**Hand-over: piezo parallel microgripper with force sensing**

I visited a firm that assembles laser modules. They place lenses and chips by machine, and they crack some because nothing tells them how hard the tips press. They want a small two-jaw, piezo-driven parallel gripper that feels what it does. We expect to sell 150 a year.

What it must do:
- Open from 0 to 10 mm, hold parts of up to 35 g with 3.5 N of grip, and close at 20 mm/s.
- Keep hold of the part when the power fails.
- Report, for each jaw separately, the grip force up to 3.5 N and the vertical contact force up to 5 N.
- Report the jaw position to 10 nm.
- Survive a 10 N knock on a tip, vertical or sideways.
- Reach into the module: the last 10 mm of the jaws pass through a wide slot 2 mm high.
- Let the user change the jaws at the bench.

Room and mass: it may sweep at most 48 mm in the closing direction, 54 mm front to back and 16 mm in height over the whole stroke, without cables. It may weigh 45 g at most, because it rides on a fine alignment stage.

Mounting: their plate has a raised pad, 30 mm along the closing direction and 17 mm front to back. Four M1.6 screws come up through it at ±13.5 and ±6.6 mm from its centre. Two 2 mm dowels stand at (3, 6.6) and (−3, −6.6), with the tips pointing to minus y.

Duty and surroundings: one pick every 5 s, two strokes each, in a clean, dry room at 20 to 25 °C. Touchable metal must be earthed if anything inside runs above 60 V DC.

The controller stands apart and is a separate job.

Cost: €1,500 to make, without the controller. One-off costs have to be carried by the first year's 150.

# The design

**What the tips ask of everything behind them**

x is the closing direction, the tips point to −y, and z counts from the mounting face. The slot and the housing put the load about 39 mm ahead of the pad's centre. There, 3.5 N of grip gives 3.5 × 39 = 137 N mm of yaw, and 5 N of contact gives 195 N mm of roll. With friction of 0.2 on two faces, the grip holds 1.4 N. A quarter of that is 35 g.

**1. One finger moves, the other stands still.** Two moving fingers would keep the part centred, but, without a linkage and its play, need two drives and two encoders. The cost aim rules that out. The alignment stage can take up the shift of centre.

**2. The piezo steps the carriage by stick and slip.** A stack strains by about 0.1 %, so a 3 mm stack gives 3 µm, and a lever to 10 mm would need a ratio above 3,000. A walking drive needs several stacks and amplifier channels. One stack with a sawtooth voltage needs one channel, and its friction contact holds the carriage without power. At about 1.5 µm net per step, 20 mm/s takes 13 kHz.

**3. Crossed rollers carry the carriage.** A leaf-spring guide would need no rollers. But 0.1 mm steel leaves, bent 5 mm each way at 500 MPa, must be √(3 × 200,000 × 0.1 × 5 / 500) = 24 mm long, so upright they exceed the 16 mm height. Laid across, a pair 7 mm high would push back with 2 × 200,000 × 7 × 0.1³ × 5 / 24³ = 1 N, which a drive of this size can't spare.
- Two outer rails and one middle rail, all 4 mm size, hold eight 1.5 mm rollers a side.
- Roll loads each track with 195 / 8.5 = 23 N. The drive adds 15 N. Four rollers share this at 45°, so each bears about 13 N on average. With the jaws closed, the pad pushes 7.5 mm off the cages' middle, and I expect about twice that on the end rollers.
- Two set screws push the front rail inwards and preload both tracks.
- The rails are of 420 stainless steel, with hardened and ground grooves.

**4. The middle rail runs out through the fixed finger.** The moving finger is screwed to one end of the 29 mm rail. Closed, the other end and its screws stand 9.3 mm beyond the fixed finger. In return 19.5 mm of rail stays in the guide, enough for the 18.4 mm cages. The sweep is 41.8 mm.

**Pressing a ceramic pad evenly**

**5. A lever and a soft spring press the pad.** The pad needs 30 N to slip at 6 N with friction of 0.2. A screw straight under it would lose its force with a few microns of wear. Instead the drive plate tilts on a 0.3 mm hinge. A leaf spring extends its free end, and a screw pushes the spring up at 22.1 mm from the hinge. The pad sits at 7.8 mm, so 30 × 7.8 / 22.1 = 10.6 N is enough. That bends the spring by about 0.5 mm, so 10 µm of wear changes the force by only some 5 to 6 %.

**6. The stack is squeezed inside the lever.** Ceramic must not be pulled when the voltage drops. A screw presses the stack with 90 N, or 90 / 4 = 22 MPa, against a pad block on four 0.3 mm leaves. I estimate close to 600 MPa in the leaves. Aluminium and bronze lose here, so the plate is 420 steel, hardened and tempered to 34 HRC.

**Feeling two forces in each finger**

**7. The sensors sit in the fingers.** A load cell under the gripper can't see the grip, which closes on itself, and the drive's friction hides it from the motor. So each finger holds one beam with two elastic zones:
- *Contact:* four hinges, 0.55 mm thick and 3.6 mm wide. At 5 N they see 2.5 × 5.55 / 0.182 = 76 MPa of bending and 5 × 37.5 / 3.05 / 1.98 = 31 MPa of pull.
- *Grip:* two upright leaves, 0.4 mm thick and 5.4 mm long. At 3.5 N they see 1.75 × 2.7 / 0.096 = 49 MPa of bending and 3.5 × 27.2 / 2.2 / 1.44 = 30 MPa of pull.

Such small strains would give foil gauges a weak signal, so I take silicon gauges, two per zone. The two bend in opposite senses, and their half bridge reads the difference.

**8. Fixed gaps stop an overload.** Silicon gauges are brittle. A 2 mm pin in the beam has 0.15 mm of play in the finger's arm and should stop vertical motion at about 9 N. A screw in the cover has 0.25 mm round it and should stop outward motion at about 15 N. Inwards, the cover's skirt is only 0.2 mm away and is met first. Nobody has to set these gaps.

**9. The jaws are thin, cranked and toed in.** They are 1.6 mm thick and reach 12.7 mm beyond the last of the finger's body, which suits the slot. They crank inwards, so the tips meet while the housings are still 1.5 mm apart. Each gripping face toes in by 0.27°, my estimate of its splay at full grip. Countersinks on both sides let one jaw serve either finger.

**10. An optical scale reads the carriage itself.** Its 20 µm pitch, interpolated 4,096 times, gives 4.9 nm. The scale is 14.5 mm long: 10.5 mm of travel to the slide's own stops, the 3 mm chip, and 0.5 mm each end. A plinth milled in the base sets the 0.8 mm read gap; the chip accepts 0.5 to 1 mm.

**Making 150 a year**

A mould at, say, €15,000 would add €100 to each of the first 150 grippers, so we mould and cast nothing ourselves.
- Base and covers: milled from 6061, which saves mass.
- Rails: milled and tapped soft, grooves induction hardened, then ground. The grooves have a relief for the wheel.
- Drive plate and finger bodies: milled from 420 with round inside corners, then hardened and tempered together.
- Friction spring: laser-cut from hard 301 strip and bent.
- Jaws: laser-cut from 420 sheet, drilled, hardened to 48 HRC and ground.
- Bought: stack, alumina pad and track, cages with rollers, scale, read head, gauges, pins and screws. The small circuit boards are made to order.

**Cables**

Two 1 mm cables leave the rear of each finger, one for each force. One 1.5 mm cable leaves the base for drive and encoder. All are potted in silicone sleeves. The stack runs from −20 to 120 V, so the screen is earthed to a tag on the base. The carriage touches the base only through its rollers, and a rolling contact can't be relied on as an earth. So a flexible 0.6 mm earth wire runs from a tag at the rear of the moving finger, beside its cables, to the controller's earth.

**Order of assembly**

1. Glue stack and pad into the drive plate, and add the spring. Screw the plate into the base from below.
2. Bond in the encoder board, lead the cable out and fit the earth tag.
3. Screw the rear rail against its shoulder, and set the front rail loosely.
4. Bond track and scale under the middle rail, lower it in, and push the cages in from the end.
5. Set the preload, tighten the front rail and fit the end screws.
6. Set the friction to slip at 6 N, then press the stack.
7. Build each finger: stop pin, gauges, board, cables, cover, jaw. Screw the earth tag with its wire to the moving one.
8. Screw the moving finger on, then the fixed one. Calibrate four force channels.

Jaws come off with two screws each. The friction screw is reached only from the mounting face, so resetting it means taking the gripper off.

**Check against the brief**

- Opening 0 to 10 mm: met as drawn, 9 mm to close and 1 mm to open, but with nothing to spare. The open stop's lug must be shortened by the tolerances.
- Grip 3.5 N: to be tested. I expect the drive to step against about 4 N, a thin margin.
- 35 g: met by the sum above, if the grip is.
- 20 mm/s: to be tested.
- Hold without power: met by calculation, slipping at 6 N against 3.5 N.
- Grip and contact force at each jaw: to be tested at calibration. The pull of the potted cables is unknown. It loads the drive, not the beams, so it must be measured and taken off the 4 N.
- Position to 10 nm: to be tested with the controller at the scale; missed at the tips. They lie 41 mm ahead of it, so 0.24 µrad of yaw shifts them by 10 nm, and rollers graded to 1 µm can't guide that straight. At 3.5 N each tip gives by an estimated 0.15 mm, which the scale doesn't see. To correct that from the grip signal, the force would have to be known to 3.5 / 15,000 = 0.00023 N, so before release the tips need a position sensor, not yet in the model, with its room and cost, unless the firm, still to be asked, accepts the carriage's position instead.
- 10 N knock: to be tested. Sideways the leaves would see 79 × 10 / 3.5 = 226 MPa.
- Slot 2 mm high, 10 mm deep: met, 1.6 mm and 12.7 mm. At 5 N of contact the tips rise by an estimated 0.2 mm, half of the play, so they must enter below the slot's middle.
- Jaw change: open. The two screws can leave more play than the toe-in, so a new jaw must be squared up. That needs a locating edge or a gauge, neither in the model yet.
- Sweep: met, 41.8 × 49.5 × 14 mm of 48 × 54 × 16 mm.
- Mass: met, about 34 g without cables, which leaves 11 g of the 45 g for them.
- Mounting: met, with four M1.6 threads and two 2 mm holes at the places asked, in a 30 × 17 mm base.
- One pick every 5 s: to be tested. The stack warms, and unbroken running isn't allowed for. Full strokes rub the pad over 14 m an hour, so a wear run must show how often the friction needs resetting.
- Clean, dry room: met for the slide, which is open and has no seals. What dust the pad sheds near the lenses has to be tested.
- 20 to 25 °C: to be tested. Silicon gauges drift with temperature, and each half bridge cancels only what its two gauges share.
- Earthing: met. The tag on the base earths all that is screwed to it, and the earth wire does the same for the moving finger and its rail. The wire's drag on the carriage has to be tested.
- €1,500: not costed. One stack, one jaw pattern and no moulds serve it, but pieces, assembly and calibration must be priced before release, with one-off costs spread over 150.

design.py (build123d, millimetres) builds the pieces and their assembly, and ends with product, the parts list, where each made piece names the folder of its shop programs. Its other words: bodies: what moves as one, the first standing still; joins: how the copies of a body hold; joints: a tree, each at 0 in the pose drawn; flexible: thin and springy; stops: copies that meet at the end of a range; couples: gears, screws, belts and cables; cables: drawn only; order: each copy with the way it comes from, and how far; show: about six seconds of the product at work; stands: false if it is held, hung or bolted down; mounted: what a wall, door or bench holds; planet: wheels on a carrier; yearly: how many are made in a year; spec: the ratings, loads, sizes and flows of such a product; drives: what moves each axis; tools: tool points with their payload. Part 1 of 2:

FILE: design.py
"""Piezo parallel microgripper with a two-axis force sensor in each finger.

x is the closing direction, the tips point to -y, and heights count from the host face.
In the fingers, u runs outward from the inner face.
"""
import math

from build123d import *


# Threads: diameter, pitch, clearance hole
M14 = (1.4, 0.3, 1.5)
M16 = (1.6, 0.35, 1.7)
M2 = (2, 0.4, 2.2)
# The small screws are instrument screws to JCIS 10-70, with the tapered cross recess No. 0
head_land = 0.05  # rim of a countersunk head
flush_head = 2.4
jaw_head = 2  # of the M1.4 screw
small_head = (2.4, 0.5)
low_head = (2.8, 0.8)
recess = (0.6, 0.25, 0.3)  # span and depth, each times the head's diameter, and the width of a wing
mouth = 0.1  # lead-in of tapped holes
small_r = 0.65
pocket_r = 1.25

close_travel = 9
open_travel = 1
over_travel = 0.5  # from where the jaws meet to the slide's own stop

# Stage base
stage_length = 30
stage_width = 17
base_height = 4
base_floor = 1
well_floor = 0.7  # under the drive's lever
well_gap = 0.3  # ahead of the lever
end_wall = 1.1
deck = (10.3, 1.4, 2)  # its edges in x and y and its top; it holds the friction screw and the earth screw
deck_screw_x = 12.1
earth_tag = (3, 0.2, 1.2, 2.4)  # ring, thickness, and the tail's width and reach
host_x = 13.5  # four M1.6 threads for the host
vent = (1.8, 1.4)  # width and depth of the notches that vent them
host_sink = 0.1  # keeps the drive screws' heads off the host
host_dowel_x = 3
host_dowel_d = 2
stage_cable_d = 1.5
stage_cable_y = 3.6
glue_port = (2.2, 1.45, 0.8)  # y, z and diameter of the hole beside the cable
sleeve_wall = 0.2  # silicone sleeves grip the cables where they leave
stage_sleeve = 1.3
glue_gap = 0.05

# Crossed-roller guide, size 1: rollers of 1.5, rails 4 high
rail_height = 4
rail_gap = 0.7
slide_width = 7.8
slide_length = 29
slide_lift = 0.5
rail_width = (stage_width - slide_width) / 2 - rail_gap
rail_inner = slide_width / 2 + rail_gap
rail_top = base_height + rail_height
slide_bottom = base_height + slide_lift
slide_top = slide_bottom + rail_height
race_y = (slide_width + rail_gap) / 2
race_z = base_height + rail_height / 2
race_relief = 0.4
race_lead = (0.6, 0.1)  # length of the lead-in at each groove's end, and how far each flank opens
rail_screw_y = 6.6
rail_screw_pitch = 9
rail_hole = 1.8  # leaves room to set the preload
rail_cbore = (3, 1)
rail_chamfer = 0.2
end_thread = 3.6
slide_end_y = 1.9
spare_pitch = 4.5  # the stage's free M2 threads
spare_depth = 2
spare_mouth = 2.6
lug_x = 6
lug = (3.2, 1.2, 2.6)  # under the outer rails, for the shoulder and the preload screws
lug_r = 0.7
lug_lead = 0.3
lug_play = 0.02  # of a rail's two lugs between the notches' end walls; it keeps both rails' ends flush for the riser
lug_notch_x = 4  # where a notch begins
preload_room = 0.2
preload_z = 2.6
band = (14.8, 2.4, 0.15)  # raised under the slide rail: its ground face seats the track, its edge the scale
stop_lug = (1.5, 1.4, 0.9)  # under the slide rail; one meets each end wall of the base
roller_d = 1.5
roller_length = 1.4
roller_count = 8
roller_pitch = 2.3
cage = (roller_count * roller_pitch, 0.5, 3)
cage_core = 1.3  # runs in the V-grooves and wraps each roller
cage_play = 0.03  # round each roller
cage_x = 0.75

# Stick-slip drive: a lever on a hinge carries the stack and the pad, and a leaf spring lifts its free end
drive_thickness = 2.4
drive_width = 8.8
drive_foot = 2.8
drive_screw_y = 2.4
drive_hinge = (1.4, 0.3)  # length and thickness
drive_bar = 1
stack_room = 2.4  # to each side of the stack's axis, where the bars widen toward the abutment
drive_abutment = 2.2
drive_leaf = 0.3
drive_slot = 1.35
drive_tail = (2.9, 0.3)  # length of the friction spring's seat, and its step below the top
pad_x = -2.2
pad_block = (2.6, 2.4)
pad = (1.5, 0.9, 0.02)  # diameter, height, crown
pad_seat = 0.3
stack = (3, 2, 2)
stack_cap = (0.5, 0.04)  # length and crown of its steel end piece, which takes the screw's tip at one point
stack_seat = 0.2  # depth of its seat in the pad block
stack_gap = 0.3  # between the cap and the abutment
key_way = 1.8  # through the end wall and the foot to the stack screw
spring = (3.4, 1, 0.46)  # width at the root and at the tip, and thickness
spring_bend = (2.2, 2, 2)  # start from the screw, radius, and angle as it sits
spring_free = 5  # degrees that it is bent further than it sits
spring_tip = 0.9  # past the friction screw
track = (12.5, 2, 0.5)
set_screw_length = 2.5
friction_length = 2  # of the friction screw, which stays sunk in the host face as it is set
drive_top = base_floor + drive_thickness
stack_z = base_floor + drive_thickness / 2
block_x = (pad_x - pad_block[0] / 2, pad_x + pad_block[0] / 2)
stack_x = block_x[0] + stack_seat
cap_x = stack_x - stack[0] - stack_cap[0]
abutment_x = cap_x - stack_gap - drive_abutment
foot_x = abutment_x - drive_hinge[0]
drive_start = foot_x - drive_foot
drive_screw_x = foot_x - drive_foot / 2
tail_x = block_x[1] + drive_slot
drive_end = tail_x + drive_bar
spring_at = (tail_x + drive_tail[0] / 2, (spring[0] - drive_width) / 2)
spring_z = drive_top - drive_tail[1]
spring_arm = deck_screw_x - spring_at[0]
friction_z = spring_z - (spring_arm - spring_bend[0]) * math.tan(math.radians(spring_bend[2]))

# Optical encoder; it lies beside the track, so that the scale stays within the gripper over the whole stroke
board_thickness = 0.8
encoder_board = (8, 4.3, 0.7)
encoder_x = drive_end + well_gap + encoder_board[0] / 2
head_offset = -2.3  # of the read head, from the board's centre
encoder_pad_x = 2.8  # the cable's solder pads, from the board's centre
encoder_pad_pitch = 0.9
read_head = (3, 3, 0.9)
glass_scale = (14.5, 2.4, 0.5)
read_gap = 0.8  # from the read head's top to the scale; the chip reads from 0.5 to 1
plinth_rim = 0.8  # level with the deck, along the board's front edge and its end
encoder_y = (band[1] + glass_scale[1]) / 2
head_x = encoder_x + head_offset
scale_z = slide_bottom + band[2] - glass_scale[2]
encoder_top = scale_z - read_gap - read_head[2]
encoder_seat = encoder_top - board_thickness
encoder_end = encoder_x + encoder_board[0] / 2
encoder_edge = encoder_y - encoder_board[1] / 2
plinth_x = (encoder_end - encoder_board[0], encoder_end + plinth_rim)
plinth_y = encoder_edge - plinth_rim
stage_cable_z = 2.55
stage_cable_end = 12.9
stage_cable_hole = stage_cable_d + 2 * sleeve_wall + glue_gap

# Fingers
height = 14
finger_width = 10.5
riser = 1.5
riser_bottom = 4.2
window_width = 9.4  # the riser reaches over the outer rails' grooves, and so stops the cages
foot_hole = 1.8  # leaves the front rail where its preload has set it
foot_cbore = (2.6, 0.6)
pilot = (1.4, 0.5, 0.35)  # length, thickness and depth of the lip that lies against the rear rail
tab_bottom = 4.3
lip = (2, 0.05)  # length and play of the lips that straddle the slide rail
fixed_x = stage_length / 2 + riser - finger_width
moving_x = -stage_length / 2 + finger_width
slide_x = -stage_length / 2 + riser + slide_length / 2
body_top = 12.4
moving_bottom = 8.2
rear_y = stage_width / 2
root_y = 5.6
frame_u = 5
arm_u = 9.8
arm_gap = 0.1  # to the cover's skirt
arm_y = -18.8  # the arm bears the cover and stops the beam's pin
board_floor = 10
board_pocket = (9.6, -2.4)  # outer wall and front end
sensor_board = (5.2, 7.8, 0.9)
board_u = 6.9
board_y = (root_y + board_pocket[1]) / 2
gauge_pads = {"contact": -1.7, "plus": -0.6, "minus": 0.6, "grip": 1.7}  # solder pads, from the board's centre
gauge_pad_y = -2.8
cable_pad_y = 2.8
finger_cable_d = 1
finger_cable_u = (5.5, 7.4)
sensor_top = board_floor + board_thickness
finger_cable_z = sensor_top + finger_cable_d / 2
finger_cable_hole = finger_cable_d + 2 * sleeve_wall + glue_gap
earth_thread = (9, 9.7, 2.4)  # u, height and depth, in the moving finger's rear face
earth_tag_at = (moving_x - earth_thread[0], rear_y + earth_tag[1], earth_thread[1])  # under the screw's head
earth_wire_d = 0.6

# Sensor beam: four hinges bend with the contact force (z), two leaves with the grip force (x)
beam = 3.6
beam_bottom = body_top - beam
beam_z = body_top - beam / 2
beam_step_y = -14.8  # where the beam deepens into the jaw seat
lobe_y = (3.1, -6.1)
lobe = (3.2, 2.5)
lobe_slot = 1.3
neck_y = -8.4
neck_u = 0.7
leaf_u = 1  # the open face of the inner leaf; it leaves room for the grip gauges behind the cover's skirt
leaf = 0.4
leaf_y = -11.8
leaf_length = 5.4
leaf_gauge_pitch = 3.4
gauge = (1.2, 1.6, 0.1)
seat_u = 3.1
seat_y = -18.4
wedge_y = -27.3
wedge_angle = 30
wedge_land = 0.7
overload_at = ((neck_u + beam) / 2, -16.1)
# Overload stops, none of which is set by hand. Up and down, a pin in the beam meets its hole in the arm at about 9 N;
# both holes are cut in line from the solid. Sideways, the cover's screw meets its recess in the beam at about 15 N
stop_pin = (2, 5)
stop_pin_at = (1, 9.9)  # u of its inner end, and its height
stop_pin_seat = 2.02  # reamed, with room for retaining compound
stop_gap = 0.15  # round the pin; the beam moves 0.09 there at the 5 N of its range
side_gap = 0.25  # round the screw; the beam moves 0.08 there at 5 N, and the cover may lie 0.12 off
overload_length = 2
overload_sink = 0.2  # of the screw, below the cover's top
overload_recess = 0.9

# Covers
taper_y = -9.5
nose_y = -21
nose_width = 5
roof = 0.6
skirt = 0.5
skirt_y = -8.8
skirt_bottom = 7.8
skirt_chamfer = 0.3
boss = (3.1, 0.3)  # length of the overload screw's boss and its gap over the beam
rear_screw = (1.5, 7)
front_screw_u = 9
fixed_screw_y = -4
moving_screw_y = -7.2
pin_at = (6.8, -12.5)
pin = (1.5, 4)  # diameter and length
pin_hole = pin[0] + glue_gap
pin_bottom = height - pin[1] - 0.1
taper = math.atan2(finger_width - nose_width, taper_y - nose_y)

# Jaws
jaw_thickness = height - body_top
jaw_u = (0.2, 3.3)
jaw_root_y = -21.2
jaw_knee_y = -27
grip_u = -(fixed_x - moving_x - close_travel) / 2
grip_y = -30.4
tip_y = -40
tip_width = 0.4
toe = 0.27  # degrees that each gripping face toes in: the tips meet first, and the full grip bends the faces parallel
heel_u = grip_u + (grip_y - tip_y) * math.tan(math.radians(toe))
jaw_screw_u = (neck_u + seat_u) / 2
jaw_screw_y = (-22.6, -25.6)

UP = (Align.CENTER, Align.CENTER, Align.MIN)
DOWN = (Align.CENTER, Align.CENTER, Align.MAX)
SIDES = (1, -1)
room_length = stage_length - 2 * end_wall
rail_screws = [(k * rail_screw_pitch, s * rail_screw_y) for s in SIDES for k in (-1, 0, 1)]
host_screws = [(k * host_x, s * rail_screw_y) for s in SIDES for k in SIDES]
host_dowels = [(s * host_dowel_x, s * rail_screw_y) for s in SIDES]
drive_screws = [(drive_screw_x, s * drive_screw_y) for s in SIDES]
jaw_screws = [(jaw_screw_u, y) for y in jaw_screw_y]
deck_screws = [(deck_screw_x, spring_at[1]), (deck_screw_x, 0)]
stop_lugs = [(-room_length / 2 + open_travel + stop_lug[0] / 2 - slide_x, -(band[1] + stop_lug[1]) / 2),
             (room_length / 2 - close_travel - over_travel - stop_lug[0] / 2 - slide_x, 0)]
lug_end = lug_x + lug[0] / 2
lug_shoulder = rail_inner + lug[1]
leaf_gauge_y = [leaf_y + s * leaf_gauge_pitch / 2 for s in SIDES]
stroke_middle = (close_travel + over_travel - open_travel) / 2
leans = [(-1) ** k for k in range(roller_count)]
pockets_x = [(k - (roller_count - 1) / 2) * roller_pitch for k in range(roller_count)]


def span(x0, x1, y0, y1, radius=0):
    """A rectangle between four edges."""
    with BuildSketch() as face:
        with Locations(((x0 + x1) / 2, (y0 + y1) / 2)):
            RectangleRounded(abs(x1 - x0), abs(y1 - y0), radius) if radius else Rectangle(abs(x1 - x0), abs(y1 - y0))
    return face.sketch


def corners(sketch, *points):
    return [sketch.vertices().sort_by_distance((*p, 0))[0] for p in points]


def taper_u(y, inset=0):
    """The nose's slanted face at y, or a face that lies inset behind it."""
    return finger_width + (y - taper_y) * math.tan(taper) - inset / math.cos(taper)


def facing(point, normal):
    return Plane(origin=point, z_dir=normal)


def race_section():
    """Both V-grooves of one roller track, with the reliefs for the grinding wheel."""
    with BuildSketch() as section:
        Rectangle(roller_d, roller_d, rotation=45)
        Rectangle(roller_d * math.sqrt(2), race_relief)
    return section.sketch


def race_lead_in():
    """What opens the grooves of one roller track at its end, where the cage goes in; the end lies at x = 0."""
    with BuildPart() as funnel:
        for x, side in ((-race_lead[0], roller_d), (0, roller_d + 2 * race_lead[1])):
            with BuildSketch(Plane.YZ.offset(x)):
                Rectangle(side, side, rotation=45)
        loft()
    return funnel.part


def race_ends(length, *tracks):
    return [Location((s * length / 2, y, 0), (0, 0, 90 - 90 * s)) for s in SIDES for y in tracks]


def base_room():
    """The pocket for drive and encoder, with a notch for each rail lug."""
    with BuildSketch() as room:
        RectangleRounded(room_length, 2 * rail_inner, pocket_r)
        for s in SIDES:
            add(span(s * lug_notch_x, s * (lug_end + lug_play / 2), -lug_shoulder - preload_room, lug_shoulder, small_r))
    return room.sketch


def base_low_room():
    """The pocket round the deck and the encoder's plinth, which stands clear of the rear rail's lug."""
    with BuildSketch() as room:
        add(base_room())
        add(span(deck[0], stage_length, -stage_width, deck[1]), mode=Mode.SUBTRACT)
        add(span(*plinth_x, plinth_y, stage_width), mode=Mode.SUBTRACT)
        fillet(corners(room, (deck[0], -rail_inner), (room_length / 2, deck[1]), (deck[0], plinth_y), (plinth_x[0], plinth_y),
                       (plinth_x[1], deck[1]), *[(x, rail_inner) for x in plinth_x]), small_r)
        add(span(lug_notch_x, lug_end + lug_play / 2, rail_inner - small_r, lug_shoulder, small_r))
    return room.sketch


def base_well():
    """Frees the drive's lever."""
    with BuildSketch() as well:
        add(span(foot_x, plinth_x[0], -rail_inner, rail_inner, small_r))
        add(span(foot_x, tail_x + drive_tail[0] + well_gap, -rail_inner, plinth_y, small_r))
        fillet(corners(well, (plinth_x[0], plinth_y)), small_r)
    return well.sketch


def make_base():
    with BuildPart() as base:
        Box(stage_length, stage_width, base_height, align=UP)
        with BuildSketch(Plane.XY.offset(deck[2])):
            add(base_room())
        extrude(amount=base_height, mode=Mode.SUBTRACT)
        with BuildSketch(Plane.XY.offset(base_floor)):
            add(base_low_room())
        extrude(amount=base_height, mode=Mode.SUBTRACT)
        # The seat on the plinth sets the read gap, and locates the encoder board by a side and an end
        with BuildSketch(Plane.XY.offset(encoder_seat)):
            add(span(foot_x, encoder_end, encoder_edge, rail_inner, small_r))
        extrude(amount=base_height, mode=Mode.SUBTRACT)
        with BuildSketch(Plane.XY.offset(well_floor)):
            add(base_well())
        extrude(amount=base_floor - well_floor, mode=Mode.SUBTRACT)
        with BuildSketch(Plane.XY.offset(base_height)):
            with GridLocations(2 * host_x, stage_width, 2, 2):
                SlotCenterToCenter(stage_width - 2 * rail_screw_y, vent[0], rotation=90)
        extrude(amount=-vent[1], mode=Mode.SUBTRACT)
        with Locations(Plane.XY.offset(base_height)), Locations(*rail_screws):
            CounterSinkHole(M16[0] / 2, M16[0] / 2 + mouth, counter_sink_angle=90)
        with Locations(*[facing((*p, 0), (0, 0, -1)) for p in [*host_screws, *deck_screws]]):
            CounterSinkHole(M16[0] / 2, M16[0] / 2 + mouth, counter_sink_angle=90)
        with Locations(*[facing((*p, 0), (0, 0, -1)) for p in host_dowels]):
            CounterSinkHole(host_dowel_d / 2, host_dowel_d / 2 + mouth, counter_sink_angle=90)
        with Locations(*[facing((*p, 0), (0, 0, -1)) for p in drive_screws]):
            CounterSinkHole(M16[2] / 2, flush_head / 2 + head_land + host_sink, counter_sink_angle=90)
        with Locations(*[facing((s * lug_x, -stage_width / 2, preload_z), (0, -1, 0)) for s in SIDES]):
            CounterSinkHole(M16[0] / 2, M16[0] / 2 + mouth, rail_width, 90)
        with Locations(facing((stage_length / 2, stage_cable_y, stage_cable_z), (1, 0, 0))):
            Hole(stage_cable_hole / 2, end_wall + pocket_r)
        with Locations(facing((stage_length / 2, *glue_port[:2]), (1, 0, 0))):
            Hole(glue_port[2] / 2, end_wall + small_r)
        with Locations(facing((-stage_length / 2, 0, stack_z), (-1, 0, 0))):
            Hole(key_way / 2, end_wall)
    return base.part


def make_outer_rail():
    """The origin lies on the roller track's centre line."""
    hole_y = rail_screw_y - race_y
    with BuildPart() as rail:
        with BuildSketch(Plane.YZ):
            add(span(rail_gap / 2, rail_gap / 2 + rail_width, -rail_height / 2, rail_height / 2))
            add(race_section(), mode=Mode.SUBTRACT)
        extrude(amount=stage_length / 2, both=True)
        chamfer(rail.edges().filter_by(Axis.X).group_by(Axis.Z)[-1].sort_by(Axis.Y)[-1], rail_chamfer)
        with Locations(*race_ends(stage_length, 0)):
            add(race_lead_in(), mode=Mode.SUBTRACT)
        with BuildSketch(Plane.XY.offset(-rail_height / 2)) as lugs:
            with Locations(*[(s * lug_x, (rail_gap + lug[1]) / 2) for s in SIDES]):
                Rectangle(*lug[:2])
            fillet(lugs.vertices().group_by(Axis.Y)[-1], lug_r)
        extrude(amount=-lug[2])
        with BuildSketch(Plane.XZ):
            with Locations(*[(s * lug_end, -rail_height / 2 - lug[2]) for s in SIDES]):
                RegularPolygon(lug_lead, 4)
        extrude(amount=rail_width, both=True, mode=Mode.SUBTRACT)
        with Locations((0, hole_y, rail_height / 2)), GridLocations(rail_screw_pitch, 0, 3, 1):
            CounterBoreHole(rail_hole / 2, rail_cbore[0] / 2, rail_cbore[1])
        with Locations(*[facing((s * stage_length / 2, hole_y, 0), (s, 0, 0)) for s in SIDES]):
            CounterSinkHole(M16[0] / 2, M16[0] / 2 + mouth, end_thread, 90)
    return rail.part


def make_slide_rail():
    """The origin lies midway between the two roller tracks."""
    underside = slide_bottom + band[2] - race_z
    with BuildPart() as rail:
        with BuildSketch(Plane.YZ):
            add(span(-slide_width / 2, slide_width / 2, underside, slide_top - race_z))
            with GridLocations(2 * race_y, 0, 2, 1):
                add(race_section(), mode=Mode.SUBTRACT)
        extrude(amount=slide_length / 2, both=True)
        chamfer(rail.edges().filter_by(Axis.X).group_by(Axis.Z)[-1], rail_chamfer)
        with Locations(*race_ends(slide_length, race_y, -race_y)):
            add(race_lead_in(), mode=Mode.SUBTRACT)
        with Locations(((band[0] - slide_length) / 2, 0, underside)):
            Box(*band, align=DOWN)
        with Locations(*[(*p, underside) for p in stop_lugs]):
            Box(*stop_lug[:2], stop_lug[2] + band[2], align=DOWN)
        with Locations((0, 0, slide_top - race_z)), GridLocations(spare_pitch, 0, 3, 1):
            CounterSinkHole(M2[0] / 2, spare_mouth / 2, spare_depth, 90)
        with Locations(*[facing((k * slide_length / 2, s * slide_end_y, 0), (k, 0, 0)) for k in SIDES for s in SIDES]):
            CounterSinkHole(M16[0] / 2, M16[0] / 2 + mouth, end_thread, 90)
    return rail.part


def make_drive_plate():
    """Foot, tilting hinge, abutment, stack window, pad block on four leaves, and the tail for the friction spring."""
    inner = drive_width / 2 - drive_bar
    seat = (stack[1] + glue_gap) / 2 + small_r
    tail_y = spring_at[1] + spring[0] / 2
    under_hinge = drive_thickness - drive_hinge[1]
    with BuildPart() as plate:
        with BuildSketch() as outline:
            add(span(drive_start, drive_end, -drive_width / 2, drive_width / 2, pocket_r))
            add(span(pad_x, tail_x + drive_tail[0], -drive_width / 2, tail_y, small_r))
            fillet(corners(outline, (drive_end, tail_y)), small_r)
            add(span(cap_x - stack_gap, block_x[0], -stack_room, stack_room, small_r), mode=Mode.SUBTRACT)
            for x in (block_x[0] - drive_slot, block_x[1]):
                add(span(x, x + drive_slot, -inner, inner, small_r), mode=Mode.SUBTRACT)
            for s in SIDES:
                add(span(block_x[0] + drive_leaf, block_x[1] - drive_leaf, s * pad_block[1] / 2, s * inner, small_r), mode=Mode.SUBTRACT)
        extrude(amount=drive_thickness)
        # The stack's seat centres it between its round corners, and ends in a lip that sets its height
        with BuildSketch():
            add(span(cap_x, stack_x, -seat, seat, small_r))
        extrude(amount=(drive_thickness + stack[2]) / 2, mode=Mode.SUBTRACT)
        with BuildSketch():
            add(span(foot_x, abutment_x, -drive_width, drive_width))
            add(span(drive_start, foot_x, -key_way / 2, key_way / 2))
        extrude(amount=under_hinge, mode=Mode.SUBTRACT)
        with BuildSketch(Plane.XY.offset(drive_thickness)):
            add(span(tail_x, tail_x + drive_tail[0], -drive_width, drive_width))
        extrude(amount=-drive_tail[1], mode=Mode.SUBTRACT)
        with Locations(*drive_screws, spring_at):
            Hole(M16[0] / 2)
        with Locations(facing((cap_x, 0, drive_thickness / 2), (1, 0, 0))):
            Hole(M16[0] / 2, cap_x - abutment_x)
        with Locations((pad_x, 0, drive_thickness)):
            Hole((pad[0] + glue_gap) / 2, pad_seat)
    return plate.part


def spring_blank():
    """The friction spring in the flat, with its screw hole at the origin; it tapers for an even stress."""
    half = [(-drive_tail[0] / 2, spring[0] / 2), (drive_tail[0] / 2, spring[0] / 2), (spring_arm + spring_tip, spring[1] / 2)]
    with BuildSketch() as blank:
        Polygon(*[(x, -y) for x, y in half], *half[::-1], align=None)
        fillet(blank.vertices().group_by(Axis.X)[-1], 0.3)
        Circle(M16[2] / 2, mode=Mode.SUBTRACT)
    return blank.sketch


def make_friction_spring():
    start, radius, angle = spring_bend
    with BuildPart() as strip:
        with BuildSketch(Plane.XZ):
            with BuildLine():
                root = Line((-drive_tail[0] / 2, spring[2] / 2), (start, spring[2] / 2))
                bend = JernArc(root @ 1, root % 1, radius + spring[2] / 2, -angle)
                PolarLine(bend @ 1, spring_arm, -angle)
            trace(line_width=spring[2])
        extrude(amount=spring[0], both=True)
        extrude(spring_blank(), amount=spring[0], both=True, mode=Mode.INTERSECT)
    return strip.part


def make_friction_pad():
    with BuildPart() as insert:
        with BuildSketch(Plane.XZ):
            with BuildLine():
                Polyline((0, pad[1]), (0, 0), (pad[0] / 2, 0), (pad[0] / 2, pad[1] - pad[2]))
                TangentArc((0, pad[1]), (pad[0] / 2, pad[1] - pad[2]), tangent=(1, 0))
            make_face()
        revolve(axis=Axis.Z)
    return insert.part


def make_board(length, width, radius):
    with BuildPart() as board:
        with BuildSketch():
            RectangleRounded(length, width, radius)
        extrude(amount=board_thickness)
    return board.part


def make_encoder_board():
    return make_board(*encoder_board)


def make_sensor_board():
    return make_board(*sensor_board)


def body_outline():
    """Rear block, frame with its arm, and the beam that runs forward beside it."""
    arm_knee = taper_y + (arm_u - taper_u(taper_y, skirt + arm_gap)) / math.tan(taper)
    leaf_end = leaf_y - leaf_length / 2
    with BuildSketch() as outline:
        Polygon(
            (0, rear_y), (0, neck_y), (leaf_u, neck_y), (leaf_u, leaf_end), (neck_u, leaf_end - small_r), (neck_u, wedge_y), (seat_u, wedge_y),
            (seat_u, seat_y - 1), (beam, seat_y), (beam, root_y), (frame_u, root_y), (frame_u, arm_y),
            (taper_u(arm_y, skirt + arm_gap), arm_y), (arm_u, arm_knee), (arm_u, -rear_y),
            (finger_width, -rear_y), (finger_width, rear_y), align=None)
        fillet(corners(outline, (leaf_u, neck_y), (leaf_u, leaf_end), (beam, root_y), (frame_u, root_y), (arm_u, -rear_y)), small_r)
        add(span(leaf_u + leaf, beam - leaf, leaf_end, leaf_end + leaf_length, small_r), mode=Mode.SUBTRACT)
    return outline.sketch


def contact_window():
    """The dog-bone window that leaves the four hinges, in y and z."""
    with BuildSketch() as window:
        with Locations(*[(y, beam_z) for y in lobe_y]):
            RectangleRounded(*lobe, small_r)
        add(span(*lobe_y, beam_z - lobe_slot / 2, beam_z + lobe_slot / 2))
    return window.sketch


def wedge_cut(bottom):
    """What is cut from under the jaw seat, in y and z."""
    rise = body_top - wedge_land - bottom
    with BuildSketch() as cut:
        Polygon((wedge_y, bottom), (wedge_y + rise / math.tan(math.radians(wedge_angle)), bottom), (wedge_y, bottom + rise), align=None)
    return cut.sketch


def cover_screws(front_y):
    return [rear_screw, (front_screw_u, front_y)]


def sensor_body(bottom, front_y):
    """What the two fingers' bodies share."""
    with BuildPart() as body:
        with BuildSketch(Plane.XY.offset(bottom)):
            add(body_outline())
        extrude(amount=body_top - bottom)
        # The beam stands clear of the rails
        with BuildSketch():
            add(span(0, frame_u, beam_step_y, root_y))
        extrude(amount=beam_bottom, mode=Mode.SUBTRACT)
        with BuildSketch(Plane.YZ):
            add(contact_window())
            add(wedge_cut(bottom))
        extrude(amount=beam, mode=Mode.SUBTRACT)
        with BuildSketch(Plane.XY.offset(board_floor)):
            add(span(beam, board_pocket[0], board_pocket[1], root_y, small_r))
        extrude(amount=body_top - board_floor, mode=Mode.SUBTRACT)
        with Locations(Plane.XY.offset(body_top)):
            with Locations(*cover_screws(front_y)):
                CounterSinkHole(M16[0] / 2, M16[0] / 2 + mouth, body_top - bottom, 90)
            with Locations(*jaw_screws):
                CounterSinkHole(M14[0] / 2, M14[0] / 2 + mouth, beam, 90)
            with Locations(pin_at):
                Hole(pin_hole / 2, body_top - pin_bottom)
            with Locations(overload_at):
                Hole(M16[0] / 2 + side_gap, overload_recess)
        with Locations(facing((finger_width, overload_at[1], stop_pin_at[1]), (1, 0, 0))):
            CounterBoreHole(stop_pin_seat / 2, stop_pin[0] / 2 + stop_gap, finger_width - (beam + frame_u) / 2, finger_width)
        with Locations(*[facing((u, rear_y, finger_cable_z), (0, 1, 0)) for u in finger_cable_u]):
            Hole(finger_cable_hole / 2, rear_y - root_y)
    return body.part


def make_fixed_body():
    """Stands on the outer rails; its riser is screwed to their ends, and the slide rail runs out through its window."""
    with BuildPart() as body:
        add(sensor_body(rail_top, fixed_screw_y))
        with Locations((finger_width - riser / 2, 0, riser_bottom)):
            Box(riser, stage_width, rail_top - riser_bottom, align=UP)
        with Locations((finger_width / 2, 0, beam_bottom)):
            Box(finger_width, window_width, beam_bottom, align=DOWN, mode=Mode.SUBTRACT)
        with BuildSketch(Plane.XY.offset(rail_top)):
            add(span(frame_u, frame_u + pilot[0], rail_inner - pilot[1], root_y))
        extrude(amount=beam_bottom - rail_top)
        with BuildSketch(Plane.XY.offset(rail_top)):
            add(span(frame_u, frame_u + pilot[0], rail_inner - pilot[1], rail_inner))
        extrude(amount=-pilot[2])
        with Locations(*[facing((finger_width, s * rail_screw_y, race_z), (1, 0, 0)) for s in SIDES]):
            CounterBoreHole(foot_hole / 2, foot_cbore[0] / 2, foot_cbore[1], riser)
    return body.part


def make_moving_body():
    """Straddles the slide rail; its tab is screwed to the rail's end."""
    seat = slide_width / 2 + lip[1]
    with BuildPart() as body:
        add(sensor_body(moving_bottom, moving_screw_y))
        with BuildSketch(Plane.XY.offset(slide_top)):
            add(span(frame_u, finger_width, -seat, seat))
            add(span(frame_u + lip[0], finger_width + pocket_r, -root_y, root_y, pocket_r))
        extrude(amount=moving_bottom - slide_top, mode=Mode.SUBTRACT)
        with Locations((finger_width - riser / 2, 0, tab_bottom)):
            Box(riser, slide_width, slide_top - tab_bottom, align=UP)
        with Locations(facing((earth_thread[0], rear_y, earth_thread[1]), (0, 1, 0))):
            CounterSinkHole(M16[0] / 2, M16[0] / 2 + mouth, earth_thread[2], 90)
        with Locations(*[facing((finger_width, s * slide_end_y, race_z), (1, 0, 0)) for s in SIDES]):
            CounterBoreHole(foot_hole / 2, foot_cbore[0] / 2, foot_cbore[1], riser)
        mirror(about=Plane.YZ, mode=Mode.REPLACE)
    return body.part


def cover(front_y):
    """A lid with two skirts round the nose, relieved over the beam but for the boss that holds the overload screw."""
    inner_knee = taper_y + skirt * math.tan(taper / 2)
    mouth_u = taper_u(nose_y, skirt)
    relief_knee = nose_y + (frame_u - mouth_u) / math.tan(taper)
    inner_skirt = [(0, skirt_y), (skirt, skirt_y), (skirt, nose_y), (mouth_u, nose_y)]
    with BuildPart() as lid:
        with BuildSketch(Plane.XY.offset(skirt_bottom)):
            Polygon((0, rear_y), (0, nose_y), (nose_width, nose_y), (finger_width, taper_y), (finger_width, rear_y), align=None)
        extrude(amount=height - skirt_bottom)
        chamfer(lid.edges().group_by(Axis.Z)[0].sort_by(SortBy.LENGTH)[-3:], skirt_chamfer)
        with BuildSketch():
            Polygon((0, rear_y), *inner_skirt, (finger_width - skirt, inner_knee), (finger_width - skirt, skirt_y),
                    (finger_width, skirt_y), (finger_width, rear_y), align=None)
        extrude(amount=body_top, mode=Mode.SUBTRACT)
        with BuildSketch() as relief:
            Polygon((0, root_y), *inner_skirt, (frame_u, relief_knee), (frame_u, root_y), align=None)
            fillet(corners(relief, (frame_u, root_y)), pocket_r)
        extrude(relief.sketch, amount=body_top + boss[1], mode=Mode.SUBTRACT)
        boss_y = [overload_at[1] + s * boss[0] / 2 for s in SIDES]
        with BuildSketch() as pockets:
            add(relief.sketch)
            add(span(0, finger_width, *boss_y), mode=Mode.SUBTRACT)
            fillet(corners(pockets, *[(u, y) for u in (skirt, frame_u) for y in boss_y]), pocket_r)
        extrude(pockets.sketch, amount=height - roof, mode=Mode.SUBTRACT)
        with Locations(Plane.XY.offset(height)):
            with Locations(*cover_screws(front_y)):
                CounterSinkHole(M16[2] / 2, flush_head / 2 + head_land, jaw_thickness, 90)
            with Locations(pin_at):
                Hole(pin_hole / 2, jaw_thickness)
            with Locations(overload_at):
                CounterSinkHole(M16[0] / 2, M16[0] / 2 + mouth, jaw_thickness, 90)
    return lid.part


def make_fixed_cover():
    return cover(fixed_screw_y)


def make_moving_cover():
    with BuildPart() as lid:
        add(cover(moving_screw_y))
        mirror(about=Plane.YZ, mode=Mode.REPLACE)
    return lid.part


def make_jaw():
    """Countersunk from both faces, so that one jaw serves either finger."""
    with BuildPart() as jaw:
        with BuildSketch():
            Polygon((jaw_u[0], jaw_root_y), (jaw_u[0], jaw_knee_y), (heel_u, grip_y), (grip_u, tip_y),
                    (grip_u + tip_width, tip_y), (jaw_u[1], jaw_knee_y), (jaw_u[1], jaw_root_y), align=None)
        extrude(amount=jaw_thickness / 2, both=True)
        with Locations(*[facing((*p, s * jaw_thickness / 2), (0, 0, s)) for p in jaw_screws for s in SIDES]):
            CounterSinkHole(M14[2] / 2, jaw_head / 2 + head_land, counter_sink_angle=90)
    return jaw.part


# Bought pieces


def make_block(length, width, thickness):
    with BuildPart() as block:
        Box(length, width, thickness, align=UP)
    return block.part


def make_roller():
    with BuildPart() as roller:
        Cylinder(roller_d / 2, roller_length)
        chamfer(roller.edges().filter_by(GeomType.CIRCLE), 0.08)
    return roller.part


def make_cage():
    """A size 1 cage as sold: each roller is snapped into a pocket of its own shape, which keeps it captive at its lean."""
    with BuildPart() as strip:
        with BuildSketch(Plane.YZ):
            Rectangle(*cage[1:])
            Rectangle(cage_core, cage_core, rotation=45)
        extrude(amount=cage[0] / 2, both=True)
        with Locations(*[Location((x, 0, 0), (45 * lean, 0, 0)) for x, lean in zip(pockets_x, leans)]):
            Cylinder(roller_d / 2 + cage_play, roller_length + 2 * cage_play, mode=Mode.SUBTRACT)
    return strip.part


def make_piezo_stack():
    """Stands on the face that is glued to the pad block, with its crowned cap on top."""
    length, crown = stack[0] + stack_cap[0], stack_cap[1]
    with BuildPart() as actuator:
        Box(stack[2], stack[1], stack[0], align=UP)
        with BuildSketch(Plane.XZ):
            with BuildLine():
                Polyline((0, length), (0, stack[0]), (0.9, stack[0]), (0.9, length - crown))
                TangentArc((0, length), (0.9, length - crown), tangent=(1, 0))
            make_face()
        revolve(axis=Axis.Z)
    return actuator.part


def make_earth_tag():
    ring, thickness, width, reach = earth_tag
    with BuildPart() as tag:
        with BuildSketch():
            Circle(ring / 2)
            add(span(-width / 2, width / 2, 0, reach, width / 4))
            Circle(M16[2] / 2, mode=Mode.SUBTRACT)
        extrude(amount=thickness)
    return tag.part


def make_pin(d, length):
    with BuildPart() as dowel:
        Cylinder(d / 2, length, align=UP)
        chamfer(dowel.edges().filter_by(GeomType.CIRCLE), d / 10)
    return dowel.part


def make_sleeve(bore, length):
    with BuildPart() as sleeve:
        Cylinder(bore / 2 + sleeve_wall, length, align=UP)
        Hole(bore / 2)
    return sleeve.part


def cross_recess(head, top):
    across, depth, wing = recess[0] * head, recess[1] * head, recess[2]
    with BuildPart() as cross:
        for plane in (Plane.XZ, Plane.YZ):
            with BuildSketch(plane):
                Polygon((-across / 2, top), (-wing / 2, top - depth), (wing / 2, top - depth), (across / 2, top), align=None)
            extrude(amount=wing / 2, both=True)
    return cross.part


def make_flush_screw(d, length, head):
    with BuildPart() as screw:
        with BuildSketch(Plane.XZ):
            Polygon((0, 0), (0, -length), (d / 2 - 0.15, -length), (d / 2, 0.15 - length),
                    (d / 2, -head_land - (head - d) / 2), (head / 2, -head_land), (head / 2, 0), align=None)
        revolve(axis=Axis.Z)
        add(cross_recess(head, 0), mode=Mode.SUBTRACT)
    return screw.part


def make_pan_screw(length, head, head_height):
    with BuildPart() as screw:
        Cylinder(head / 2, head_height, align=UP)
        fillet(screw.edges().sort_by(Axis.Z)[-1], 0.45 * head_height)
        Cylinder(M16[0] / 2, length, align=DOWN)
        chamfer(screw.edges().sort_by(Axis.Z)[0], 0.19)
        add(cross_recess(head, head_height), mode=Mode.SUBTRACT)
    return screw.part


def make_set_screw(length):
    with BuildPart() as screw:
        Cylinder(M16[0] / 2, length, align=DOWN)
        chamfer(screw.edges().sort_by(Axis.Z)[0], 0.19)
        with BuildSketch():
            RegularPolygon(0.7 / 2, 6, major_radius=False)
        extrude(amount=-0.8, mode=Mode.SUBTRACT)
    return screw.part

FINGERS = [(fixed_x, 1, fixed_screw_y), (moving_x, -1, moving_screw_y)]
PLUS_X, MINUS_X, PLUS_Y, MINUS_Y, MINUS_Z = (0, 90, 0), (0, -90, 0), (-90, 0, 0), (90, 0, 0), (180, 0, 0)
RACES = [(1, "rear cage", 1), (2, "front cage", -1)]
ROLLERS = [((n - 1) * roller_count + k + 1, name, s, cage_x + pockets_x[k], leans[k]) for n, name, s in RACES for k in range(roller_count)]

if __name__ == "__main__":
    outer_rail, cage_strip, roller, jaw, sensor_pcb = make_outer_rail(), make_cage(), make_roller(), make_jaw(), make_sensor_board()
    strain_gauge, dowel, finger_sleeve = make_block(*gauge), make_pin(*pin), make_sleeve(finger_cable_d, rear_y - root_y)
    flush_screw = make_flush_screw(M16[0], 4, flush_head)
    drive_screw = make_flush_screw(M16[0], 3, flush_head)
    jaw_screw = make_flush_screw(M14[0], 3, jaw_head)
    rail_screw = make_pan_screw(6, *low_head)
    finger_screw = make_pan_screw(3, *small_head)
    end_screw = make_pan_screw(3, 3.2, 1.3)
    solder_tag, earth_screw = make_earth_tag(), make_pan_screw(2, *low_head)
    set_screw, overload_screw, stop_dowel = make_set_screw(set_screw_length), make_set_screw(overload_length), make_pin(*stop_pin)
    foot_seat = finger_width - foot_cbore[1]
    assembly = Compound(children=[
        Location() * make_base(),  # Base-1
        Location((0, race_y, race_z)) * outer_rail,  # Outer rail-1
        Location((0, -race_y, race_z), (0, 0, 180)) * outer_rail,  # Outer rail-2
        Location((slide_x, 0, race_z)) * make_slide_rail(),  # Slide rail-1
        *[Location((cage_x, s * race_y, race_z)) * cage_strip for s in SIDES],  # Cage
        *[Location((x, s * race_y, race_z), (45 * lean, 0, 0)) * roller for _, _, s, x, lean in ROLLERS],  # Roller
        *[Location((*p, rail_top - rail_cbore[1])) * rail_screw for p in rail_screws],  # Rail screw
        *[Location((slide_x + slide_length / 2, s * slide_end_y, race_z), PLUS_X) * end_screw for s in SIDES],  # End screw
        *[Location((s * lug_x, -rail_inner - lug[1] - set_screw_length, preload_z), MINUS_Y) * set_screw for s in SIDES],  # Preload screw
        Location((0, 0, base_floor)) * make_drive_plate(),  # Drive plate-1
        Location((stack_x, 0, stack_z), MINUS_X) * make_piezo_stack(),  # Piezo stack-1
        Location((cap_x - set_screw_length, 0, stack_z), MINUS_X) * set_screw,  # Stack screw-1
        Location((pad_x, 0, drive_top - pad_seat)) * make_friction_pad(),  # Friction pad-1
        Location((pad_x - stroke_middle, 0, slide_bottom - track[2])) * make_block(*track),  # Friction track-1
        *[Location((*p, host_sink), MINUS_Z) * drive_screw for p in drive_screws],  # Drive screw
        Location((*spring_at, spring_z)) * make_friction_spring(),  # Friction spring-1
        Location((*spring_at, spring_z + spring[2])) * make_pan_screw(2.5, *low_head),  # Spring screw-1
        Location((*deck_screws[0], friction_z - friction_length), MINUS_Z) * make_set_screw(friction_length),  # Friction screw-1
        Location((*deck_screws[1], deck[2])) * solder_tag,  # Earth tag-1
        Location((*deck_screws[1], deck[2] + earth_tag[1])) * earth_screw,  # Earth screw-1
        Location(earth_tag_at, MINUS_Y) * solder_tag,  # Earth tag-2
        Location(earth_tag_at, PLUS_Y) * earth_screw,  # Earth screw-2
        Location((encoder_x, encoder_y, encoder_seat)) * make_encoder_board(),  # Encoder board-1
        Location((head_x, encoder_y, encoder_top)) * make_block(*read_head),  # Read head-1
        Location((head_x - stroke_middle, encoder_y, scale_z)) * make_block(*glass_scale),  # Scale-1
        Location((fixed_x, 0, 0)) * make_fixed_body(),  # Fixed body-1
        Location((moving_x, 0, 0)) * make_moving_body(),  # Moving body-1
        Location((fixed_x, 0, 0)) * make_fixed_cover(),  # Fixed cover-1
        Location((moving_x, 0, 0)) * make_moving_cover(),  # Moving cover-1
        Location((fixed_x, 0, body_top + jaw_thickness / 2)) * jaw,  # Jaw-1
        Location((moving_x, 0, body_top + jaw_thickness / 2), (0, 180, 0)) * jaw,  # Jaw-2
        *[Location((fixed_x + foot_seat, s * rail_screw_y, race_z), PLUS_X) * finger_screw for s in SIDES],  # Finger screw
        *[Location((moving_x - foot_seat, s * slide_end_y, race_z), MINUS_X) * finger_screw for s in SIDES],  # Finger screw
        *[Location((x + s * u, y, height)) * flush_screw for x, s, front in FINGERS for u, y in cover_screws(front)],  # Cover screw
        *[Location((x + s * u, y, height)) * jaw_screw for x, s, _ in FINGERS for u, y in jaw_screws],  # Jaw screw
        *[Location((x + s * overload_at[0], overload_at[1], height - overload_sink)) * overload_screw for x, s, _ in FINGERS],  # Overload screw
        *[Location((x + s * stop_pin_at[0], overload_at[1], stop_pin_at[1]), (0, 90 * s, 0)) * stop_dowel for x, s, _ in FINGERS],  # Stop pin
        *[Location((x + s * pin_at[0], pin_at[1], pin_bottom)) * dowel for x, s, _ in FINGERS],  # Cover pin
        *[Location((x + s * board_u, board_y, board_floor)) * sensor_pcb for x, s, _ in FINGERS],  # Sensor board
        *[Location((x + s * beam / 2, y, body_top)) * strain_gauge for x, s, _ in FINGERS for y in lobe_y],  # Contact gauge
        *[Location((x + s * leaf_u, y, beam_z), (0, -90 * s, 0)) * strain_gauge for x, s, _ in FINGERS for y in leaf_gauge_y],  # Grip gauge
        *[Location((x + s * u, root_y, finger_cable_z), PLUS_Y) * finger_sleeve for x, s, _ in FINGERS for u in finger_cable_u],  # Finger cable sleeve
        Location((stage_length / 2, stage_cable_y, stage_cable_z), MINUS_X) * make_sleeve(stage_cable_d, stage_sleeve),  # Stage cable sleeve-1
    ])


def copies(name, first, last=None):
    return [f"{name}-{k}" for k in range(first, (last or first) + 1)]


def male(thread, start, length):
    return [{"male": True, "d": thread[0], "pitch": thread[1], "from": [0, 0, -start], "to": [0, 0, -length]}]


def of_finger(n, name):
    """The two copies of a piece that belong to finger n: 1 is fixed, 2 moves."""
    return copies(name, 2 * n - 1, 2 * n)


def finger_steps(n, body, lid):
    side = FINGERS[n - 1][1]
    return [
        {"put": [body]},
        # The pin goes in dry through the arm's hole, so that the surplus glue leaves its seat at the beam's open face
        {"put": [f"Stop pin-{n}"], "from": [side, 0, 0], "travel": 8},
        {"put": of_finger(n, "Contact gauge"), "from": [0, 0, 1], "travel": 5},
        {"put": of_finger(n, "Grip gauge"), "from": [-side, 0, 0], "travel": 5},
        {"put": [f"Sensor board-{n}"], "from": [0, 0, 1], "travel": 6},
        {"put": of_finger(n, "Finger cable sleeve"), "from": [0, 1, 0], "travel": 5},
        {"put": [f"Cover pin-{n}"], "from": [0, 0, 1], "travel": 6},
        # The overload screw is locked in the cover on the bench, and comes off with it
        {"group": f"cover {n}", "steps": [{"put": [lid]}, {"put": [f"Overload screw-{n}"], "from": [0, 0, 1], "travel": 5}]},
        {"put": [f"@cover {n}"], "from": [0, 0, 1], "travel": 10},
        {"put": of_finger(n, "Cover screw"), "from": [0, 0, 1], "travel": 6},
        {"put": [f"Jaw-{n}"], "from": [0, 0, 1], "travel": 5},
        {"put": of_finger(n, "Jaw screw"), "from": [0, 0, 1], "travel": 5},
    ]


def finger_joins(n, body, lid):
    bonded = [*of_finger(n, "Contact gauge"), *of_finger(n, "Grip gauge"), *of_finger(n, "Finger cable sleeve"),
              f"Sensor board-{n}", f"Cover pin-{n}", f"Stop pin-{n}"]
    return [*[[copy, body, "glue"] for copy in bonded], [f"Overload screw-{n}", lid, "glue"]]


def cage_rollers(n):
    return copies("Roller", (n - 1) * roller_count + 1, n * roller_count)


def cable(d, finish, *stretches):
    """Each stretch is a body, then the points on it, each with the cable's direction there."""
    return {"d": d, "finish": finish, "through": [[body, list(p), list(way)] for body, *points in stretches for p, way in points]}


def finger_cables(n, body, lean, ends):
    """Each cable leaves its sleeve, droops, and comes down to the host face in a slack bow."""
    x, s, _ = FINGERS[n - 1]
    lines = []
    for u, (bend, end) in zip(finger_cable_u, ends):
        inside = [((x + s * u, y, finger_cable_z), (0, 1, 0)) for y in (board_y + cable_pad_y, rear_y + 0.3)]
        droop = ((x + s * u + lean, rear_y + 6, finger_cable_z - 1.5), (lean / 10, 1, -0.28))
        lines.append(cable(finger_cable_d, "white plastic", (body, *inside, droop), ("stage", (bend, (0.32, 1, -0.17)), (end, (0.45, 1, 0)))))
    return lines


def earth_wire():
    """Leaves the moving finger's tag upward, and bows down beside the finger's cables."""
    x, y, z = earth_tag_at
    return cable(earth_wire_d, "green and yellow plastic",
                 ("carriage", ((x, y + earth_wire_d / 2, z + earth_tag[3] - 0.6), (0, 0.5, 1)),
                  ((x + 1.5, rear_y + 6, finger_cable_z - 1.5), (0.15, 1, -0.28))),
                 ("stage", ((-4, 53, 3), (0.32, 1, -0.17)), ((7, 76.5, earth_wire_d / 2), (0.45, 1, 0))))


def gauge_leads(n, body):
    """Two enamelled wires from each gauge, over the beam and along the slot beside it, to the board."""
    x, s, _ = FINGERS[n - 1]
    slot = (beam + frame_u) / 2
    lead_d, lift = 0.1, gauge[2] + 0.05
    lines = []

    def lead(pad_name, k, *points):
        last = ((board_u + s * gauge_pads[pad_name], board_y + gauge_pad_y, sensor_top + lead_d / 2), (1, 0, -0.4))
        turn = ((slot + 0.2, board_y + gauge_pad_y + 0.1 * k - 0.4, sensor_top + 0.5 + 0.1 * k), (1, 0, 0))
        path = [((x + s * u, y, z), (s * du, dy, dz)) for (u, y, z), (du, dy, dz) in (*points, turn, last)]
        lines.append(cable(lead_d, "copper", (body, *path)))

    for k, (y, pad_name) in enumerate(zip([y for y in lobe_y for _ in SIDES], ("plus", "contact", "contact", "minus"))):
        y += 0.4 * (-1) ** k
        way = math.copysign(1, board_y + gauge_pad_y - y)
        lead(pad_name, k + 4, ((beam / 2 + 0.4, y, body_top + lift), (1, 0, 0)),
             ((slot - 0.4, y + way, body_top + lift), (0, way, 0)),
             ((slot - 0.4, board_y + gauge_pad_y - 1.2 * way, sensor_top + 1.1), (0, way, 0)))
    for k, (y, pad_name) in enumerate(zip([y for y in leaf_gauge_y for _ in SIDES], ("plus", "grip", "grip", "minus"))):
        y += 0.4 * (-1) ** k
        lead(pad_name, k, ((leaf_u - lift, y, beam_z + 0.4), (0, 0, 1)), ((leaf_u - lift, y, body_top - 0.2), (0, 0, 1)),
             ((leaf_u + 0.3, y, body_top + 0.25), (1, 0, 0)), ((beam, y, body_top + 0.25), (1, 0, 0)),
             ((slot, y + 0.8, sensor_top + 1.2 - 0.2 * k), (0, 1, -0.3)),
             ((slot - 0.3, board_pocket[1] - 1.5, sensor_top + 0.3 + 0.15 * k), (0, 1, 0)))
    return lines


def stage_cores():
    """From the stage cable's end: the piezo pair, the screen's drain wire, and four cores to the encoder board."""
    back, core_d, fine_d = (-1, 0, 0), 0.35, 0.25
    electrode = stack[1] / 2 + core_d / 2
    over, under = drive_top + core_d / 2, well_floor + core_d / 2
    red_x, black_x = stack_x - 0.9, stack_x - 2.2

    def core(d, finish, y, z, *points):
        return cable(d, finish, ("stage", ((stage_cable_end, stage_cable_y + y, stage_cable_z + z), back), *points))

    def along_bar(lane, y, end):
        """Along the rear wall past the read head, out of its light, then onto the drive plate."""
        return [*[((head_x + s * read_head[0] / 2, rail_inner - (lane + 0.5) * core_d, over), back) for s in SIDES], ((end, y, over), back)]

    def to_pad(k):
        """Up over the encoder board's end, and down onto pad k."""
        y, fan = encoder_y + (k - 1.5) * encoder_pad_pitch, 0.25 * (k - 3)
        return [((encoder_end, y - 1.2 * fan, encoder_top + fine_d), (-1, fan, 0)), ((encoder_x + encoder_pad_x, y, encoder_top + fine_d / 2), (-1, fan, -0.2))]

    return [
        core(core_d, "red plastic", 0.1, 0.4, *along_bar(1, 3.7, red_x + 1.1), ((red_x, 2.6, over), (0, -1, 0)), ((red_x, electrode, stack_z), (0, 0, -1))),
        core(core_d, "black plastic", 0.45, 0.25, *along_bar(0, 4.15, black_x + 1.4), ((black_x, stack_room + 0.1, over), (0, -1, 0)),
             *[((black_x, 1.55, stack_z + s * 0.4), (0, 0, -1)) for s in SIDES], *[((black_x, s * 0.7, under), (0, -1, 0)) for s in SIDES],
             ((black_x + 0.2, -2, stack_z - 0.3), (0.3, 0, 1)), ((red_x, -electrode, stack_z + 0.6), (0.6, 1, 0))),
        core(fine_d, "green and yellow plastic", -0.5, 0, ((deck_screw_x, earth_tag[3] - 0.3, deck[2] + earth_tag[1] + fine_d / 2), (0, -1, 0))),
        *[core(fine_d, finish, 0.26 * (k - 1.5), -0.3, *to_pad(k))
          for k, finish in enumerate(("orange plastic", "blue plastic", "yellow plastic", "grey plastic"))],
    ]


TIPS = [[x + s * grip_u, tip_y + 1, body_top + jaw_thickness / 2] for x, s, _ in FINGERS]
STEEL = {"material": "stainless steel 304", "finish": "stainless steel"}
GAUGE = {"bought": "silicon strain gauge 1 kOhm on polyimide backing 1.6 x 1.2", "material": "polyimide", "finish": "#c8862a plastic", "grams": 0.001}
CAGE = "crossed-roller cage size 1, acetal, with 8 captive stainless rollers 1.5 x 1.4 at a pitch of 2.3, graded to 1 um"


def flush(thread, length, head):
    name = f"countersunk screw M{thread[0]}x{length}, head {head}, cross recess No. 0, JCIS 10-70, A2"
    return {"bought": name, "threads": male(thread, head_land + (head - thread[0]) / 2 + 0.05, length), **STEEL}


def pan(length, head):
    return {"bought": f"pan head screw M1.6x{length}, head {head[0]} x {head[1]}, cross recess No. 0, JCIS 10-70, A2", "threads": male(M16, 0, length), **STEEL}


product = {
    "name": "Piezo parallel microgripper with force sensing",
    "yearly": 150,
    "pieces": {
        "Base": {"folder": "base", "material": "aluminium 6061-T6", "finish": "aluminium"},
        "Outer rail": {"folder": "outer_rail", "material": "stainless steel 420", "finish": "stainless steel"},
        "Slide rail": {"folder": "slide_rail", "material": "stainless steel 420", "finish": "stainless steel"},
        # The drive plate is hardened and tempered, so that its leaves keep the stack's preload
        "Drive plate": {"folder": "drive_plate", "material": "stainless steel 420", "finish": "stainless steel"},
        "Friction spring": {"folder": "friction_spring", "material": "stainless spring steel 301", "finish": "stainless steel", "flexible": True},
        "Encoder board": {"folder": "encoder_board", "material": "FR4", "finish": "green plastic"},
        "Sensor board": {"folder": "sensor_board", "material": "FR4", "finish": "green plastic"},
        # The sensor bodies are hardened and tempered, so that their hinges and leaves stay elastic up to the overload stops
        "Fixed body": {"folder": "fixed_body", "material": "stainless steel 420", "finish": "stainless steel"},
        "Moving body": {"folder": "moving_body", "material": "stainless steel 420", "finish": "stainless steel"},
        "Fixed cover": {"folder": "fixed_cover", "material": "aluminium 6061-T6", "finish": "aluminium"},
        "Moving cover": {"folder": "moving_cover", "material": "aluminium 6061-T6", "finish": "aluminium"},
        "Jaw": {"folder": "jaw", "material": "stainless steel 420", "finish": "titanium"},
        "Cage": {"bought": CAGE, "material": "acetal (POM)", "finish": "black plastic"},
        "Roller": {"bought": CAGE, "material": "stainless steel 420", "finish": "stainless steel"},
        "Piezo stack": {"bought": "multilayer piezo actuator 2 x 2 x 3, -20 to 120 V, 3 um free stroke, 30 nF, coated, with insulating end layers and a crowned steel cap",
                        "material": "ceramic", "finish": "#3d6b4a plastic", "grams": 0.1},
        "Friction pad": {"bought": "alumina wear pad 1.5 x 0.9, crowned and lapped", "material": "ceramic", "finish": "white ceramic", "grams": 0.006},
        "Friction track": {"bought": "alumina strip 12.5 x 2 x 0.5, lapped", "material": "ceramic", "finish": "white ceramic", "grams": 0.05},
        "Read head": {"bought": "reflective optical encoder chip 3 x 3, sine and cosine, for a pitch of 20 um, read gap 0.5 to 1 mm, 5 V 30 mA",
                      "material": "epoxy", "finish": "black plastic", "grams": 0.02},
        "Scale": {"bought": "reflective glass scale 14.5 x 2.4 x 0.5, pitch 20 um", "material": "glass", "finish": "chrome", "grams": 0.044},
        "Contact gauge": GAUGE,
        "Grip gauge": GAUGE,
        "Finger cable sleeve": {"bought": "silicone tube 1 x 1.4, cut to 2.9", "material": "silicone", "finish": "white rubber"},
        "Stage cable sleeve": {"bought": "silicone tube 1.5 x 1.9, cut to 1.3", "material": "silicone", "finish": "white rubber"},
        "Earth tag": {"bought": "solder tag M1.6, tinned brass", "material": "brass C260", "finish": "tin"},
        "Rail screw": pan(6, low_head),
        "Spring screw": pan(2.5, low_head),
        "Earth screw": pan(2, low_head),
        "End screw": {"bought": "ISO7045 M1.6x3", "finish": "stainless steel"},
        "Preload screw": {"bought": "ISO4026 M1.6x2.5", "finish": "blackened steel"},
        "Friction screw": {"bought": "ISO4026 M1.6x2", "finish": "blackened steel"},
        "Stack screw": {"bought": "ISO4026 M1.6x2.5", "finish": "blackened steel"},
        "Overload screw": {"bought": "ISO4026 M1.6x2", "finish": "blackened steel"},
        "Finger screw": pan(3, small_head),
        "Cover screw": flush(M16, 4, flush_head),
        "Drive screw": flush(M16, 3, flush_head),
        "Jaw screw": flush(M14, 3, jaw_head),
        "Stop pin": {"bought": "ISO2338 2x5", "finish": "stainless steel"},
        "Cover pin": {"bought": "ISO2338 1.5x4", "finish": "stainless steel"},
    },
    "bodies": {
        "stage": ["Base-1"],
        "carriage": ["Slide rail-1", "Friction track-1", "Scale-1", "End screw-1", "End screw-2", "Moving body-1", "Moving cover-1",
                     "Jaw-2", "Overload screw-2", "Stop pin-2", "Cover pin-2", "Sensor board-2", "Earth tag-2", "Earth screw-2",
                     *[c for name in ("Finger screw", "Cover screw", "Jaw screw", "Contact gauge", "Grip gauge", "Finger cable sleeve")
                       for c in of_finger(2, name)]],
        **{name: [f"Cage-{n}"] for n, name, _ in RACES},
        **{f"roller {number}": [f"Roller-{number}"] for number, *_ in ROLLERS},
    },
    "joins": [
        ["Piezo stack-1", "Drive plate-1", "glue"], ["Friction pad-1", "Drive plate-1", "glue"],
        ["Friction track-1", "Slide rail-1", "glue"], ["Scale-1", "Slide rail-1", "glue"],
        ["Encoder board-1", "Base-1", "glue"], ["Read head-1", "Encoder board-1", "solder"], ["Stage cable sleeve-1", "Base-1", "glue"],
        # Thread-locker holds the screws that are set and not tightened: these four, and the overload screws
        *[[screw, "Base-1", "glue"] for screw in ("Friction screw-1", *copies("Preload screw", 1, 2))],
        ["Stack screw-1", "Drive plate-1", "glue"],
        *finger_joins(1, "Fixed body-1", "Fixed cover-1"), *finger_joins(2, "Moving body-1", "Moving cover-1"),
    ],
    # The sensor beams give 0.15 at the tips under the full grip, and the drive plate's leaves far less; they count as rigid
    "joints": [
        {"name": "grip", "type": "slide", "on": "stage", "moves": "carriage", "at": [slide_x, 0, race_z], "axis": [1, 0, 0], "range": [-open_travel, close_travel]},
        *[{"name": name, "type": "slide", "on": "stage", "moves": name, "at": [cage_x, s * race_y, race_z], "axis": [1, 0, 0],
           "range": [-open_travel / 2, close_travel / 2]} for _, name, s in RACES],
        *[{"name": f"roller {number}", "type": "hinge", "on": name, "moves": f"roller {number}", "at": [x, s * race_y, race_z],
           "axis": [0, -lean, 1]} for number, name, s, x, lean in ROLLERS],
    ],
    # The rollers roll on both rails, so that the cages travel half as far as the carriage
    "couples": [
        *[{"follows": name, "drive": "grip", "ratio": 0.5, "friction": True, "planet": True,
           "between": [cage_rollers(n)[0], f"Outer rail-{n}"]} for n, name, _ in RACES],
        *[{"follows": f"roller {number}", "drive": "grip", "ratio": s * math.degrees(1 / roller_d), "friction": True, "planet": True,
           "between": [f"Roller-{number}", "Slide rail-1"]} for number, _, s, _, _ in ROLLERS],
    ],
    # With the jaws off, the slide rail's second lug meets the base 0.5 further on; pad and read head are then still on track and scale
    "stops": [
        {"joint": "grip", "at": close_travel, "between": ["Jaw-2", "Jaw-1"]},
        {"joint": "grip", "at": -open_travel, "between": ["Slide rail-1", "Base-1"]},
    ],
    # Stick-slip: the stack strokes the pad block by microns, and the pad steps the carriage along. The friction screw lifts the spring
    # by 0.7, which presses the pad on the track with 30 N through 0.18 of travel; it is set to slip at 6 N, so that it still steps
    # at the full grip, at about 3 kHz. The stack screw bends the four leaves and so presses the stack with 90 N (22 MPa), more than
    # the fast flank, held to 5 us, takes away. No brake is fitted: the pad's friction holds the carriage without power
    "drives": [{"joint": "grip", "by": ["Piezo stack-1", "Friction track-1"], "rated": 3.5, "peak": 3.5, "speed": 20, "brake": True}],
    "tools": [{"on": "Jaw-2", "at": TIPS[1], "payload_kg": 0.035}],
